**Product**
Pinking shears: hand shears that cut cloth in a zigzag, so that the edge does not fray.

**Who and why**
- For home dressmakers who have no overlock machine.
- They cut long seams at a table, so each squeeze should go far and the zigzag should run on cleanly to the next.

**Cutting**
- Zigzag 4 to 7 mm from point to point, at least 2 mm deep.
- At least 70 mm of cut per stroke, clean to the tips in two layers of dress cotton.
- 20,000 full strokes before regrinding.

**In the hand**
- Clear oval openings of at least 28 × 22 mm for the thumb and 55 × 18 mm for three fingers.
- At most 15 N at the handles to close them empty.
- No damage from a hard squeeze of 100 N at each handle.
- At most 260 mm long when closed, to fit a sewing drawer.
- At most 180 g.

**Care and surroundings**
- Used indoors with damp hands, and stored for months. No rust that could mark cloth.
- Play from wear must be removable with a common hand tool, without new parts.

**Business**
- 100,000 a year.
- Cost ex works at most €4.50, for a shop price near €20.

**Who makes it**
We are a medium-sized maker of household cutlery and hand tools. We have machining, forging, moulding, presswork, heat treatment, grinding, plating and assembly. Our regular suppliers cover castings, sintered parts, wire and turned parts, springs, fasteners, rubber and wood.

## Design

**Getting 70 mm of cut into a 260 mm tool**

Two blades crossing at a pivot cannot cut right up to it. With each edge about 10 mm to one side of the pivot and the blades open 48°, the edges first cross 25 mm out. A blade 103 mm long therefore cuts 103 − 25 = 78 mm. One 10 mm shorter would cut 68 mm and miss the target. The finger loop ends 131 mm behind the pivot, so the closed length is 234 mm.

The edges are convex, on a 700 mm radius. They cross at about 50° near the pivot and 20° at the tips, so there is always one crossing point, which runs outward.

The hard squeeze sets the loads. With the fingers at the rear of their loop, 115 mm from the pivot, 100 N puts 100 × 115 / 25 = 460 N on the cloth at the first crossing. The pivot carries the sum, 560 N.

**Sheet blades with the teeth in a flange**

The zigzag needs about 6 mm of blade depth. A solid forged blade with milled teeth is one way. At a mean width of 17 mm it weighs 17 × 6 × 103 mm³ × 7.75 g/cm³ = 81 g ahead of the pivot. A 2.5 mm sheet with one margin bent up by 90° weighs about 35 g there. Forging would take the shears from 160 g to some 250 g, against a limit of 180 g, and would add the machining of its faces to the cost. Sheet wins on both.

The steel is stainless 420, which resists damp hands and hardens to about 53 HRC. The flange runs on past the pivot into the handle and stiffens the shank. Even without it, the finger blade's shank at its narrowest, 12.8 × 2.5 mm, sees 100 × 84.5 / 68 = 124 MPa.

**Teeth that pass on circles**

Each tooth moves on a circle about the pivot, so its flanks are arcs about that axis. It then stays in line with its gap however far it passes. The rows are half a pitch apart.

A 90° tooth is half its pitch deep, less 0.2 mm for the 0.25 mm radii at crest and root. The pitch is 5.4 mm, which gives 2.49 mm. At 7 mm, and with no flex counted, the crests near the tip would pass the other plate with about 0.3 mm to spare; here they have about 0.7 mm.

The flanks fall away by 1.5° behind the edge, and the outer face is undercut by 5°, so the edges do the touching.

**Making the edges press**

Edges that only just meet fold the cloth between them. Each row therefore bows 0.6 mm toward the other blade at the tip. When shut, the pair must flex by 1.2 mm. I estimate its give at 0.074 mm/N, hence 16 N at the tips, still to be tested.

That force tries to spread the tips and bring the shanks together. A round spacer that fits between the bends has a radius of 5.7 mm, and a 250 N clamp on it resists only 250 × 5.7 / 103 = 14 N. The spacer therefore has a tail reaching 16.7 mm behind the pivot. Bearing at about 13 mm, it resists 32 N, twice what the bow takes, and the rest is left for the cloth.

**A pivot that keeps its clamp**

A rivet is cheapest, but its play cannot be taken up. A plain bolt and nut can be tightened, but a few hundredths of wear would slacken so stiff a joint. Two disc springs, squeezed 0.47 mm in all, lose only about 250 × 0.01 / 0.47 = 5 N per 0.01 mm of wear.

The bolt's 6.025 mm neck is pressed into the thumb blade and the spacer, so the smooth head needs no slot. The finger blade turns on a 5.95 mm journal in a 6 mm hole. The 560 N bears on the 1.5 mm where the journal is fully round: 560 / (5.95 × 1.5) = 63 MPa, hardened steel on hardened steel.

A phosphor bronze washer, keyed on two flats, turns with the bolt. The blade rubs on the washer, and no turning torque reaches the nut. The spacer is sintered steel filled with oil, which feeds the joint.

A flat washer would take up play only along the bolt; wear between journal and hole would stay. This one has a 90° cone underneath, 0.03 mm loose on the bolt, which the springs press into a countersink in the finger blade. At 45° the 250 N clamp resists about 250 N sideways. At the first crossing that is 250 × 25 / (115 + 25) = 45 N from the fingers; a harder squeeze lands on the journal.

A slimmer cone would hold better but rub harder. This one rubs like a ring of radius 3.7 / sin 45° = 5.2 mm, against about 5 mm for a flat washer, so the closing force hardly changes. The countersink is 1 mm deep, which leaves the journal its 1.5 mm. The washer's flange stands 0.2 mm clear of the blade, so that the cone can sink as it wears. The springs press on the flange's rim, so it is 1.2 mm thick and sees an estimated 200 MPa.

**Handles and closing stop**

Steel loops would be strong, but 280 mm of comfortable 6 × 10 mm band weighs 130 g in steel and 18 g in ABS. Riveted plastic halves need four mouldings, rivets and handwork. The cost aim decides for ABS moulded straight round each blade's tang.

A 4 mm hole in each tang fills with plastic and locks it. The finger tang also sends a horn into the bar that the fingers pull. The openings are 33 × 26 mm and 66 × 22 mm at their narrowest, with wide bevels where the hand presses.

A spur on the thumb handle meets the finger loop and ends the stroke once the edges have passed by 2.4 mm at the tips.

**Processes at 100,000 a year**

- **Blades:** stamped and flanged in dies. The inside bend is only one thickness, so the flange is annealed and struck again. The teeth are roughed soft and ground after hardening, located on the pivot hole, which removes the warping. The finger blade's countersink is ground in one clamping with its pivot hole, so that they share an axis. Its PTFE film is baked on before moulding, at less than the tempering heat.
- **Handles:** injection moulded with the finished blade as an insert. This asks for 2° of draft and loop bars about 6 mm thick. At an estimated 45 s, cooling takes 1,250 hours a year per handle, so one cavity each is enough.
- **Bolt and nut:** cold headed, flats included. The bolt's thread is rolled and its fits are ground; the nut is tapped.
- **Spacer:** pressed and sintered at one level, then reamed and ground.
- **Washer:** turned from bar and its bore broached, which costs more than blanking a flat one from strip.
- **Bought:** two DIN 2093 disc springs, 12.5 × 6.2 × 0.5 mm.

**Order of assembly**

1. Mould a handle on each finished blade.
2. Press the bolt into the thumb blade, then the spacer onto the bolt with its tail toward the handle.
3. Lay the finger blade on, about 45° open, where the bowed teeth hardly press.
4. Add the washer, cone first, and the two springs, inner rims together.
5. Put thread locker on the thread, run the nut down until the springs are flat, and back it off a third of a turn.
6. Lap the edges, wash, oil and cut a test cloth.

**Check against the brief**

- **Zigzag:** met. The pitch is 5.4 mm along the radius and at most 6.0 mm along the edge; the depth is 2.49 mm.
- **Cut per stroke:** met, 78 mm.
- **Running on to the next stroke:** not shown. Along the edge the pitch shrinks from 6.0 mm at the first crossing to 5.5 mm at the tips, so the join must be tried on a long seam.
- **Clean cut in two layers, and 20,000 strokes:** to be tested.
- **Openings:** met, 33 × 26 and 66 × 22 mm.
- **Closing force:** to be tested. I estimate 8 to 11 N oiled, but up to 19 N dry, which would miss. The shears need their oil. The finger blade also gets a baked-on PTFE film where it rubs on spacer and washer, and the test must be passed wiped dry too. The cone presses on the film with 18 MPa, so the test is repeated after the 20,000 strokes.
- **100 N squeeze:** to be tested. The steel has ample margin: the shank's 124 MPa, even doubled at its 1.5 mm corner, is far below the yield of about 1,400 MPa. The ABS at the corner of the horn sees an estimated 25 MPa.
- **Length:** met, 234 mm.
- **Mass:** met, about 160 g over all pieces.
- **Rust:** to be tested. All other pieces are stainless, bronze or plastic, but the spacer relies on its oil.
- **Taking up play:** met up to about 45 N from the fingers, with a 10 mm spanner on the nut. It presses the blade against the spacer and the cone into its countersink, so it takes up play along the bolt and across it. Above that force, the blade can still shift by the wear between journal and hole, which is why both are hardened. The nut can't remove that wear, so this part stays open: it must be measured after the 20,000 strokes, and if it can be felt, the cone must be slimmer.
- **Cost:** not shown. Sheet blades, moulded-on handles and headed fasteners serve it, but every piece and step must be costed against the €4.50 before tooling.

One weak spot remains. The flanges are 2.1 mm thick at the teeth, so the last teeth leave mesh 2 × 2.1 − 2.4 = 1.8 mm past the stop, about 1°. They could then catch behind each other. I estimate that a 100 N squeeze uses half of that, so the spur must never be ground shorter. The squeeze test must measure this too; if more is used, the spur has to be longer.

I won't release the model below for tooling until the dry closing force is measured and the cost is worked out.

design.py (build123d, millimetres) builds the pieces and their assembly, and ends with product, the parts list, where each made piece names the folder of its shop programs. Its other words: bodies: what moves as one, the first standing still; joins: how the copies of a body hold; joints: a tree, each at 0 in the pose drawn; holds_by: the pair that keeps a setting, or hand, or load; flexible: thin and springy; stops: copies that meet at the end of a range; order: each copy with the way it comes from, and how far; show: about six seconds of the product at work; stands: false if it is held, hung or bolted down; yearly: how many are made in a year; spec: the ratings, loads, sizes and flows of such a product.

FILE: design.py
"""Pinking shears: two flanged blades on a sprung pivot, with moulded-on handles.

Each blade and its handle share one frame: the pivot is the Z axis, the tip lies toward -X,
the flange stands up along the -Y side, and z = 0 is the middle of the zigzag.
"""
import functools
from math import exp, radians, sqrt, tan

from build123d import *


# Blades
SHEET = 2.5
BEND_R = 2.5  # inside; so tight that the flange is annealed between two blows
PLATE_GAP = 5  # between the two plates
INNER_Z = -PLATE_GAP / 2
OUTER_Z = INNER_Z - SHEET
TIP_X = -103
TIP_R = 4.5
CORNER_R = 1.5
HALF_WIDTH = 10.8  # pivot to flange, and pivot to back
EDGE_R = 700  # the convex cutting edge
BACK = [(TIP_X, 5), (-50, 9), (0, HALF_WIDTH)]  # an arc
CRANK_X, CRANK_R, CRANK_ANGLE = 5.5, 20, 34  # where the thumb blade's flange turns toward its handle
THUMB_SHANK = [(17.5, HALF_WIDTH), (31, -10)]
THUMB_TANG = [(68, -25.5), (58, -29.5), (58, -46)]
FINGER_SHANK = [(14.5, HALF_WIDTH), (30.5, 2)]
FINGER_TANG = [(63, 15.8), (77, 16.3), (77, 13.1), (63, 12), (53, 6), (51, -5), (59, -16)]  # a horn runs on into the bar that the fingers pull
KEY_D = 4  # the plastic runs through this hole in each tang
THUMB_KEY, FINGER_KEY = (48, -23.5), (41, 0)
RIM = [(TIP_X - 1, 2.3), (45, 0.6), (58, -2), (80, -2)]  # x, z of the flange's rim before the teeth are cut
PIVOT_D = 6  # H7
PIVOT_CHAMFER = 0.3
PIVOT_SINK = 1  # depth of the finger blade's 90 degree countersink, in which the washer's cone centres it

# Teeth: a 90 degree zigzag on circles about the pivot
PITCH = 5.4
TOOTH_R = 0.25  # at crest and root, as the form wheel is dressed
LAST_GAP_R = 101
FINGER_GAPS = [LAST_GAP_R - k * PITCH for k in range(16)]
THUMB_GAPS = [r + PITCH / 2 for r in FINGER_GAPS]
# The set: each row curves toward the other. Drawn free; shut, each blade springs back by as much, and the tips press with 16 N
SET = 0.6  # at the tip
RELIEF = 1.5  # degrees that the flanks fall behind the edge
RAKE = 5  # degrees that the sharpened face is undercut
SHARPEN_DEPTH = 0.4  # at the middle of the teeth; cleans up a flange that stands 0.3 off
SHARPEN_TO_X, SHARPEN_RUNOUT = -26, 26

# Handles. Each loop is a solid, slanting band about 6 thick. Rows run counter-clockwise; each pair of sizes is for the flange's side (up),
# then the plate's side. Outline: x, y, width of the flank. Hole: x, y, width of the bevel, height of its crown
FINGER_OUTLINE = [(17, -5, 2, 2), (21, -12, 2, 2), (30, -13, 2, 2), (42, -13, 2, 2), (54, -15.5, 3, 3), (67, -18, 2.5, 4), (81, -18, 2.5, 5),
                  (97.5, -14, 2.5, 6.5), (115, -5, 2.5, 8.5), (127, 7, 2.5, 11), (131, 17.5, 2.5, 12), (127.5, 25.5, 2.5, 11), (119, 28.5, 2.5, 7),
                  (100, 26, 2.5, 8), (80, 22, 2.5, 8.5), (65, 19, 2.5, 3), (54, 15.5, 3, 2.5), (40, 9.5, 2, 2), (30, 5.5, 2, 2), (21, 1.5, 2, 2)]
FINGER_HOLE = [(90, -9, 4.5, 2.5, 4.5, -7.5), (104.5, -2, 6.5, 2.5, 4, -7.5), (114, 6.5, 9.5, 2.5, 4, -7), (117, 14.5, 12, 2.5, 3.5, -7),
               (115, 19.5, 12, 2.5, 3.5, -7), (110.5, 20.5, 8, 2.5, 4, -7.5), (101.5, 16.5, 8, 2.5, 3.5, -7.5), (86, 12, 8, 2.5, 3.5, -7.5),
               (74, 10.5, 7.5, 2.5, 3.5, -7.5), (64, 10, 4, 2.5, 4, -7.5), (57.5, 7, 3, 2.5, 3.5, -6.5), (54, -1.5, 3, 2.5, 4, -6.5),
               (56, -7.5, 3.5, 2.5, 3.5, -6.5), (63, -11, 3.5, 2.5, 4.5, -7.5), (74, -11.5, 4, 2.5, 4.5, -7.5)]
THUMB_OUTLINE = [(18, -7, 2, 2), (17.5, -15, 2, 2), (24, -21.5, 2, 2.5), (32, -28, 2, 3), (42, -36.5, 2, 4.5), (51.5, -46, 2.5, 8.5), (60, -56.5, 2.5, 8.5),
                 (70, -66, 2.5, 8.5), (78.5, -70.5, 2.5, 8.5), (88, -70.5, 2.5, 8), (97, -65.5, 3, 6), (103, -56, 4.5, 4.5), (104, -44, 7, 3),
                 (102, -32.5, 9, 3), (97, -27, 9, 3), (88, -25, 6, 2.5), (78, -24, 5, 2), (65, -21.5, 9, 2), (54, -17, 4, 2), (43, -12, 2, 2),
                 (33, -7, 2, 2), (25, -3.5, 2, 2)]
THUMB_HOLE = [(70.5, -53.5, 8, 2.5, 3, -7.5), (77, -59, 8, 2.5, 3, -7.5), (84, -60, 8, 2.5, 2.5, -6.5), (91, -56.5, 6, 3, 1.2, -4.5),
              (94.5, -48, 3, 6, 3, -3), (92, -39, 2.5, 9, 3.8, -4), (84, -32.5, 2.5, 7, 4.2, -4.5), (74.5, -30.5, 2.5, 6, 2, -6),
              (67, -33.5, 9, 8, 0.3, -6.5), (63, -41, 14, 4, 2.3, -6.5), (65, -47, 12, 2.5, 2.3, -6.5)]
FINGER_LIP = Plane.XY.offset(-4.5)  # where the hole is narrowest, and the mould parts
THUMB_LIP = Plane((84, -43, 0), z_dir=(-0.16, -0.16, 1))
FINGER_FRONT, THUMB_FRONT = (28.5, -11), (31, -32)  # the face that the tang enters: distance from the pivot, direction
FRONT_CHAMFER = 1.2
BACK_HIGH = 6.5  # on the plate's side of the parting
SHANK_HIGH = 2.3  # on the flange's side
BLEND = 6  # length over which the shank rises into the loop
CROWN_R = 1.6  # over this a wide bevel or flank rounds off at each end
DRAFT = 2
STATIONS = 64  # sections round a loop
SPUR = [(89.5, -21), (88.5, -28.5), (103, -36), (101, -23)]  # stops the edges 2.4 past each other at the tips, still in mesh
SPUR_NEAR, SPUR_FAR, SPUR_R = 3, 1.5, 1  # heights on each side of the parting

# Pivot
HEAD_D, HEAD_HIGH, HEAD_RIM, HEAD_R = 13, 3, 0.8, 0.3
NECK_D = PIVOT_D + 0.025  # ground, pressed through thumb blade and spacer
NECK_LONG, NECK_LEAD = SHEET + PLATE_GAP - 0.4, 0.3
JOURNAL_D, JOURNAL_LONG = PIVOT_D - 0.05, 12.6  # hardened and ground; runs on through washer and springs
FLATS, FLATS_FROM = 4.5, 2 * SHEET + PLATE_GAP - PIVOT_SINK  # key the washer
THREAD_D, THREAD_PITCH, BOLT_LONG = 4, 0.7, 17.6  # M4
SPACER_D, RIDE_LONG = 11.4, 11  # oil-filled; its tail behind the pivot is the ride, at every opening
WASHER_HIGH, WASHER_LIFT, CONE_DEEP = 1.4, 0.2, 0.6  # from the blade's face; the flange stands clear of it, so that only the cone bears
WASHER_FIT, WASHER_PLAY = 0.015, 0.05  # round the journal, and at the flats: turns with the bolt, so that springs and nut never rub
SPRING_D, SPRING_BORE, SPRING_THICK, SPRING_FREE = 12.5, 6.2, 0.5, 0.85  # DIN 2093 B 12.5, two back to back
NUT_BACK_OFF = 1 / 3  # of a turn from where the springs lie flat: 250 N
SPRING_FITTED = SPRING_THICK + NUT_BACK_OFF * THREAD_PITCH / 2
NUT_HIGH, NUT_RIM, NUT_RECESS = 5, 2.8, 2  # a low dome; the recess clears the journal's end and the thread's run-out
NUT_FLATS = 10  # for the spanner

OPENING, SHUT, WIDE = 13, 1.75, 48
PIVOT_HIGH = 27.5
STANDING = (Align.CENTER, Align.CENTER, Align.MIN)


def edge_point(x, inset=0.0):
    """The point at x on the flange's outer face ahead of the pivot, or inset from it."""
    return Vector(x, EDGE_R - HALF_WIDTH - sqrt((EDGE_R - inset) ** 2 - x**2))


def flange_line(crank):
    """The flange's outer face in plan, drawn on past tip and tang."""
    with BuildLine() as line:
        RadiusArc(edge_point(TIP_X - 10), edge_point(0), -EDGE_R)
        end = Line(edge_point(0), (CRANK_X, -HALF_WIDTH))
        if crank:
            end = JernArc(end @ 1, end % 1, CRANK_R, -crank)
        PolarLine(end @ 1, 75, direction=end % 1)
    return line.wire()


def across(path):
    """The plane square to a path at its start: x toward the blade's back, y up."""
    return Plane(path @ 0, x_dir=Vector(0, 0, 1).cross(path % 0), z_dir=path % 0)


def sharpening_line():
    """The ground face at z = 0: along the teeth, then straight on until it leaves the flange."""
    with BuildLine() as line:
        arc = RadiusArc(edge_point(TIP_X - 3, SHARPEN_DEPTH), edge_point(SHARPEN_TO_X, SHARPEN_DEPTH), SHARPEN_DEPTH - EDGE_R)
        PolarLine(arc @ 1, SHARPEN_RUNOUT, direction=arc % 1)
    return line.wire()


def edge_chord():
    """The line that the cutting edges stray least from: the teeth are tipped about it by RELIEF."""
    start, end = edge_point(0.9 * TIP_X, SHARPEN_DEPTH), edge_point(0.3 * TIP_X, SHARPEN_DEPTH)
    return Axis(start, end - start)


def zigzag(gaps):
    """Crests and roots as radius and height, from the tip inward; the set lifts them along a bow."""
    corners = [point for r in gaps for point in ((r + PITCH / 2, PITCH / 4), (r, -PITCH / 4))] + [(gaps[-1] - PITCH / 2, PITCH / 4)]
    return [(r, z + SET * (r / TIP_X) ** 2) for r, z in corners]


def tooth_gaps(gaps):
    """All that lies above the zigzag."""
    corners = zigzag(gaps)
    inner, outer = corners[-1][0], corners[0][0]
    with BuildPart() as room:
        with BuildSketch(Plane.XZ):
            Polygon((inner, PITCH), (outer, PITCH), *corners, align=None)
            fillet(vertices().filter_by(lambda v: inner + 1 < v.X < outer - 1), TOOTH_R)
        revolve(axis=Axis.Z, revolution_arc=50)
    return room.part.rotate(Axis.Z, 175).rotate(edge_chord(), -RELIEF)


def plan(shank, tang):
    """The blade seen along the pivot; on the flange's side it is drawn wide."""
    corners = [BACK[-1], *shank, *tang, (TIP_X, tang[-1][1]), BACK[0]]
    with BuildSketch() as outline:
        with BuildLine():
            ThreePointArc(*BACK)
            Polyline(corners)
        make_face()
        fillet(vertices().sort_by_distance(BACK[0])[0], TIP_R)
        fillet([vertices().sort_by_distance(corner)[0] for corner in (*shank, *tang[:-1])], CORNER_R)
    return outline.sketch


def blade(outline, crank, key, gaps, rim=RIM, sink=PIVOT_CHAMFER):
    path, wheel_path, teeth = flange_line(crank), sharpening_line(), tooth_gaps(gaps)
    wide, top, lean = 3 * HALF_WIDTH, -INNER_Z, tan(radians(RAKE))
    with BuildPart() as part:
        with BuildSketch(across(path)):  # plate and flange
            Polygon((0, OUTER_Z), (wide, OUTER_Z), (wide, INNER_Z), (SHEET, INNER_Z), (SHEET, top), (0, top), align=None)
            fillet(vertices().sort_by_distance((0, OUTER_Z))[0], BEND_R + SHEET)
            fillet(vertices().sort_by_distance((SHEET, INNER_Z))[0], BEND_R)
        sweep(path=path)
        extrude(outline, amount=2 * PLATE_GAP, both=True, mode=Mode.INTERSECT)
        with BuildSketch(Plane.XZ):  # the flange's rim
            Polygon(*rim, (rim[-1][0], 2 * top), (rim[0][0], 2 * top), align=None)
        extrude(amount=-TIP_X, both=True, mode=Mode.SUBTRACT)
        add(teeth, mode=Mode.SUBTRACT)
        with BuildSketch(across(wheel_path)):  # the sharpened face
            Polygon((-1, -top), (top * lean, -top), (-top * lean, top), (-1, top), align=None)
        sweep(path=wheel_path, mode=Mode.SUBTRACT)
        with Locations(Plane(origin=(0, 0, OUTER_Z), z_dir=(0, 0, -1))):
            CounterSinkHole(PIVOT_D / 2, PIVOT_D / 2 + sink, 2 * SHEET, counter_sink_angle=90)
        with Locations(key):
            Hole(KEY_D / 2)
    return part.part


@functools.cache
def make_thumb_blade():
    return blade(plan(THUMB_SHANK, THUMB_TANG), CRANK_ANGLE, THUMB_KEY, THUMB_GAPS)


@functools.cache
def make_finger_blade():
    return blade(plan(FINGER_SHANK, FINGER_TANG), 0, FINGER_KEY, FINGER_GAPS, sink=PIVOT_SINK)


def closed_curve(rows):
    points = [Vector(row[:2]) for row in rows]
    return Edge.make_spline([*points, points[0]], 2 * [(points[1] - points[-1]).normalized()], scale=False)


def sizes_at(rows, point, reach):
    """The rows' sizes at a point, blended from the rows within about reach of it."""
    weights = [exp(-((Vector(row[:2]) - point).length / reach) ** 2) for row in rows]
    return [sum(size * weight for size, weight in zip(column, weights)) / sum(weights) for column in list(zip(*rows))[2:]]


def cross_sections(outline, hole, lip_plane, side):
    """At each station: the hole's lip, the crown of the rim, its shoulder and the outer edge in plan, and the heights of lip and crown."""
    rim, eye = closed_curve(outline), closed_curve(hole)
    for k in range(STATIONS):
        edge = rim @ (k / STATIONS)
        flanks = sizes_at(outline, edge, 10)
        inside = edge + Vector(0, 0, 1).cross(rim % (k / STATIONS)) * min(flanks)
        lip = eye.closest_points(inside)[0]
        shoulder = inside + (lip - inside).normalized() * min(flanks[side] - min(flanks), (lip - inside).length - 1.5 * CROWN_R)
        bevel, crown_z = sizes_at(hole, lip, 6)[side::2]
        crown = lip + (shoulder - lip) * min(bevel / (shoulder - lip).length, 0.9)
        yield lip, crown, shoulder, edge, Axis(lip, (0, 0, 1)).intersect(lip_plane).Z, crown_z


def slope(foot, head, foot_z, head_z, t):
    """Place and height on a curve that leaves the parting with draft and ends level: round if narrow, straighter if wide."""
    wide, high = (head - foot).length, head_z - foot_z
    level, upright = min(0.55, CROWN_R / wide), min(0.55, CROWN_R / min(wide, abs(high)))
    early, late = 3 * t * (1 - t) ** 2 * upright, 3 * t**2 * (1 - t)
    along = early * abs(high) / wide * tan(radians(DRAFT)) + late * (1 - level) + t**3
    return foot + (head - foot) * along, foot_z + high * (early + late + t**3)


def ease(share):
    return 1 if share > 1 else share**2 * (3 - 2 * share)


def contour(sections, band, t, shank_z):
    """A line round the loop, the share t of the way up its bevel, across its top or up its flank."""
    points = []
    for lip, crown, shoulder, edge, lip_z, crown_z in sections:
        top = (shoulder - crown).length
        drop = (shank_z - crown_z) * ease(top / BLEND)
        if band == "bevel":
            point, z = slope(lip, crown, lip_z, crown_z, t)
        elif band == "top":
            point, z = crown + (shoulder - crown) * t**2, crown_z + drop * ease(t**2 * max(1, top / BLEND))
        else:
            point, z = slope(edge, shoulder, 0, crown_z + drop, t)
        points.append(point + Vector(0, 0, z))
    halves = range(-STATIONS // 2, 1), range(STATIONS // 2 + 1)
    return Wire([Edge.make_spline([points[k] for k in half], parameters=list(half)) for half in halves])


def loop_body(outline, hole, lip_plane):
    """Loop and shank: on each side of the parting, three lofts from the hole to the outline."""
    skin = []
    for side, shank_z in enumerate((SHANK_HIGH, -BACK_HIGH)):
        sections = list(cross_sections(outline, hole, lip_plane, side))
        for band, steps in (("bevel", 8), ("top", 16), ("flank", 8)):
            skin += Shell.make_loft([contour(sections, band, k / steps, shank_z) for k in range(steps + 1)]).faces()
    return Solid(Shell(skin)).fix()


def grip(outline, hole, lip_plane, front, spur=None):
    """A handle as its mould shapes it, with the tang's room filled."""
    body, (reach, direction), lean = loop_body(outline, hole, lip_plane), front, tan(radians(DRAFT))
    with BuildPart() as part:
        add(body)
        with BuildSketch(Plane.XZ.rotated((0, 0, direction))):  # the front face, square where the mould shuts on the plate
            up, down = SHANK_HIGH - FRONT_CHAMFER, FRONT_CHAMFER - BACK_HIGH
            Polygon((0, down - 3), (reach + 4, down - 3), (reach + (INNER_Z - down) * lean, down), (reach, INNER_Z), (reach, 0),
                    (reach + up * lean, up), (reach + 4, up + 3), (0, up + 3), align=None)
        extrude(amount=30, both=True, mode=Mode.SUBTRACT)
        if spur:
            add(spur)
    return part.part


def spur_half(high):
    """The closing stop, from the parting up."""
    with BuildPart() as spur:
        with BuildSketch():
            Polygon(*SPUR, align=None)
        extrude(amount=high, taper=DRAFT)
        fillet(edges().filter_by(lambda edge: edge.center().Z > 0.1), SPUR_R)
    return spur.part


def thumb_grip():
    spur = spur_half(SPUR_FAR) + mirror(spur_half(SPUR_NEAR), Plane.XY)
    return grip(THUMB_OUTLINE, THUMB_HOLE, THUMB_LIP, THUMB_FRONT, spur)


def finger_grip():
    return grip(FINGER_OUTLINE, FINGER_HOLE, FINGER_LIP, FINGER_FRONT)


def make_thumb_handle():
    return thumb_grip() - make_thumb_blade()


def make_finger_handle():
    return finger_grip() - make_finger_blade()


def dome(high, rim):
    """The arc of a domed head, from its axis to its rim."""
    return RadiusArc((0, high), (HEAD_D / 2, rim), ((HEAD_D / 2) ** 2 + (high - rim) ** 2) / (2 * (high - rim)))


def make_pivot_bolt():
    point = THREAD_PITCH * 0.6
    with BuildPart() as bolt:
        with BuildSketch(Plane.XZ):
            with BuildLine():
                dome(HEAD_HIGH, HEAD_RIM)
                Polyline((HEAD_D / 2, HEAD_RIM), (HEAD_D / 2, 0), (NECK_D / 2, 0), (NECK_D / 2, -NECK_LONG), (JOURNAL_D / 2, -NECK_LONG - NECK_LEAD),
                         (JOURNAL_D / 2, -JOURNAL_LONG), (THREAD_D / 2, -JOURNAL_LONG), (THREAD_D / 2, point - BOLT_LONG),
                         (THREAD_D / 2 - point, -BOLT_LONG), (0, -BOLT_LONG), (0, HEAD_HIGH))
            make_face()
            fillet(vertices().filter_by(lambda v: v.X > PIVOT_D / 2 and v.Y > -0.1), HEAD_R)
        revolve(axis=Axis.Z)
        with BuildSketch(Plane.XY.offset(-FLATS_FROM)):  # the flats
            Circle(HEAD_D / 2)
            Rectangle(FLATS, HEAD_D, mode=Mode.SUBTRACT)
        extrude(amount=-BOLT_LONG, mode=Mode.SUBTRACT)
    return bolt.part


def make_spacer():
    with BuildPart() as spacer:
        with BuildSketch():
            with Locations((RIDE_LONG / 2, 0)):
                SlotCenterToCenter(RIDE_LONG, SPACER_D)
            Circle(PIVOT_D / 2, mode=Mode.SUBTRACT)
        extrude(amount=PLATE_GAP)
    return spacer.part


def make_washer():
    """z = 0 is the finger blade's face: the cone reaches below it, the flange for the springs stands above."""
    sink_r = PIVOT_D / 2 + PIVOT_SINK
    with BuildPart() as washer:
        with BuildSketch(Plane.XZ):
            Polygon((0, -CONE_DEEP), (sink_r - CONE_DEEP, -CONE_DEEP), (sink_r + WASHER_LIFT, WASHER_LIFT), (HEAD_D / 2, WASHER_LIFT),
                    (HEAD_D / 2, WASHER_HIGH), (0, WASHER_HIGH), align=None)
        revolve(axis=Axis.Z)
        with BuildSketch():
            Circle(JOURNAL_D / 2 + WASHER_FIT)
            Rectangle(FLATS + 2 * WASHER_PLAY, HEAD_D, mode=Mode.INTERSECT)
        extrude(amount=HEAD_D, both=True, mode=Mode.SUBTRACT)
    return washer.part


def make_disc_spring():
    """Drawn free: the nut presses each down to SPRING_FITTED."""
    with BuildPart() as spring:
        with BuildSketch(Plane.XZ):
            Polygon((SPRING_D / 2, 0), (SPRING_D / 2, SPRING_THICK), (SPRING_BORE / 2, SPRING_FREE), (SPRING_BORE / 2, SPRING_FREE - SPRING_THICK), align=None)
        revolve(axis=Axis.Z)
    return spring.part


def make_lock_nut():
    with BuildPart() as nut:
        with BuildSketch(Plane.XZ):
            with BuildLine():
                dome(NUT_HIGH, NUT_RIM)
                Polyline((HEAD_D / 2, NUT_RIM), (HEAD_D / 2, 0), (0, 0), (0, NUT_HIGH))
            make_face()
            fillet(vertices().filter_by(lambda v: v.X > 1 and v.Y > 1), HEAD_R)
        revolve(axis=Axis.Z)
        Cylinder(SPRING_BORE / 2, NUT_RECESS, align=STANDING, mode=Mode.SUBTRACT)
        Hole(THREAD_D / 2)
        with BuildSketch(Plane.XY.offset(NUT_RECESS)):  # the flats
            Circle(HEAD_D)
            Rectangle(2 * HEAD_D, NUT_FLATS, mode=Mode.SUBTRACT)
        extrude(amount=NUT_HIGH, mode=Mode.SUBTRACT)
    return nut.part


if __name__ == "__main__":
    finger = Location((0, 0, PIVOT_HIGH), (90, 0, 0))
    thumb = finger * Rot(0, 0, OPENING) * Rot(180, 0, 0)
    far_face = thumb * Pos(0, 0, -OUTER_Z)
    under_nut = far_face * Pos(0, 0, WASHER_HIGH + 2 * SPRING_FITTED)
    assembly = Compound(children=[
        thumb * make_thumb_blade(),  # Thumb blade-1
        thumb * make_thumb_handle(),  # Thumb handle-1
        finger * make_finger_blade(),  # Finger blade-1
        finger * make_finger_handle(),  # Finger handle-1
        thumb * Pos(0, 0, OUTER_Z) * Rot(180, 0, 0) * make_pivot_bolt(),  # Pivot bolt-1
        thumb * Pos(0, 0, INNER_Z) * make_spacer(),  # Spacer-1
        far_face * make_washer(),  # Washer-1
        far_face * Pos(0, 0, WASHER_HIGH) * make_disc_spring(),  # Disc spring-1
        under_nut * Rot(180, 0, 0) * make_disc_spring(),  # Disc spring-2
        under_nut * make_lock_nut(),  # Lock nut-1
    ])

FAR, NEAR = [0, 1, 0], [0, -1, 0]
product = {
    "name": "Pinking shears",
    "yearly": 100000,

    "pieces": {
        "Thumb blade": {"folder": "thumb_blade", "material": "stainless steel 420", "finish": "stainless steel"},
        "Finger blade": {"folder": "finger_blade", "material": "stainless steel 420", "finish": "stainless steel"},  # PTFE film where spacer and washer rub
        "Thumb handle": {"folder": "thumb_handle", "material": "ABS", "finish": "black plastic"},
        "Finger handle": {"folder": "finger_handle", "material": "ABS", "finish": "black plastic"},
        "Pivot bolt": {"folder": "pivot_bolt", "material": "stainless steel 420", "finish": "stainless steel",
                       "threads": [{"male": True, "d": THREAD_D, "pitch": THREAD_PITCH, "from": [0, 0, -BOLT_LONG], "to": [0, 0, -JOURNAL_LONG - THREAD_PITCH]}]},
        "Spacer": {"folder": "spacer", "material": "sintered steel", "finish": "steel"},
        "Washer": {"folder": "washer", "material": "phosphor bronze", "finish": "bronze"},
        "Disc spring": {"bought": "disc spring DIN 2093 B, 12.5 x 6.2 x 0.5, 293 N", "material": "stainless spring steel 301",
                        "finish": "stainless steel", "grams": 0.36, "flexible": True},
        "Lock nut": {"folder": "lock_nut", "material": "stainless steel 304", "finish": "stainless steel",
                     "threads": [{"male": False, "d": THREAD_D, "pitch": THREAD_PITCH, "from": [0, 0, NUT_RECESS], "to": [0, 0, NUT_HIGH]}]},
    },
    "bodies": {
        "finger lever": ["Finger blade-1", "Finger handle-1"],
        "thumb lever": ["Thumb blade-1", "Thumb handle-1", "Pivot bolt-1", "Spacer-1", "Washer-1", "Disc spring-1", "Disc spring-2", "Lock nut-1"],
    },
    "joins": [["Thumb handle-1", "Thumb blade-1", "overmould"], ["Finger handle-1", "Finger blade-1", "overmould"],
              ["Pivot bolt-1", "Thumb blade-1", "press"], ["Spacer-1", "Pivot bolt-1", "press"],
              ["Lock nut-1", "Pivot bolt-1", "glue"]],  # medium thread locker, which a spanner can still turn
    "joints": [{"name": "open", "type": "hinge", "on": "finger lever", "moves": "thumb lever", "at": [0, 0, PIVOT_HIGH], "axis": NEAR,
                "range": [SHUT - OPENING, WIDE - OPENING], "holds_by": ["Washer-1", "Finger blade-1"]}],
    "stops": [{"joint": "open", "at": SHUT - OPENING, "between": ["Thumb handle-1", "Finger handle-1"]},
              {"joint": "open", "at": WIDE - OPENING, "between": ["Thumb blade-1", "Finger blade-1"]}],

    "order": [  # each handle is moulded round its tang, not slid on
        {"put": ["Thumb blade-1"]},
        {"put": ["Thumb handle-1"], "from": [1, 0, 1], "travel": 40},
        {"put": ["Pivot bolt-1"], "from": NEAR, "travel": 25},
        {"put": ["Spacer-1"], "from": FAR, "travel": 25},
        {"group": "finger lever", "steps": [{"put": ["Finger blade-1"]}, {"put": ["Finger handle-1"], "from": [1, 0, 0], "travel": 25}]},
        {"put": ["@finger lever"], "from": FAR, "travel": 25},
        {"put": ["Washer-1"], "from": FAR, "travel": 15},
        {"put": ["Disc spring-1"], "from": FAR, "travel": 15},
        {"put": ["Disc spring-2"], "from": FAR, "travel": 15},
        {"put": ["Lock nut-1"], "from": FAR, "travel": 15},
    ],
    "show": [{"move": {"open": 32}, "seconds": 1.2}, {"move": {"open": SHUT - OPENING}, "seconds": 1.6},
             {"move": {"open": 32}, "seconds": 1}, {"move": {"open": SHUT - OPENING}, "seconds": 1.6}, {"move": {"open": 0}, "seconds": 0.6}],
    "stands": False,  # held in the hand
    "spec": {"size": [235, None, None], "grams": 160, "loads": [{"joint": "open", "newtons": 100}]},
}
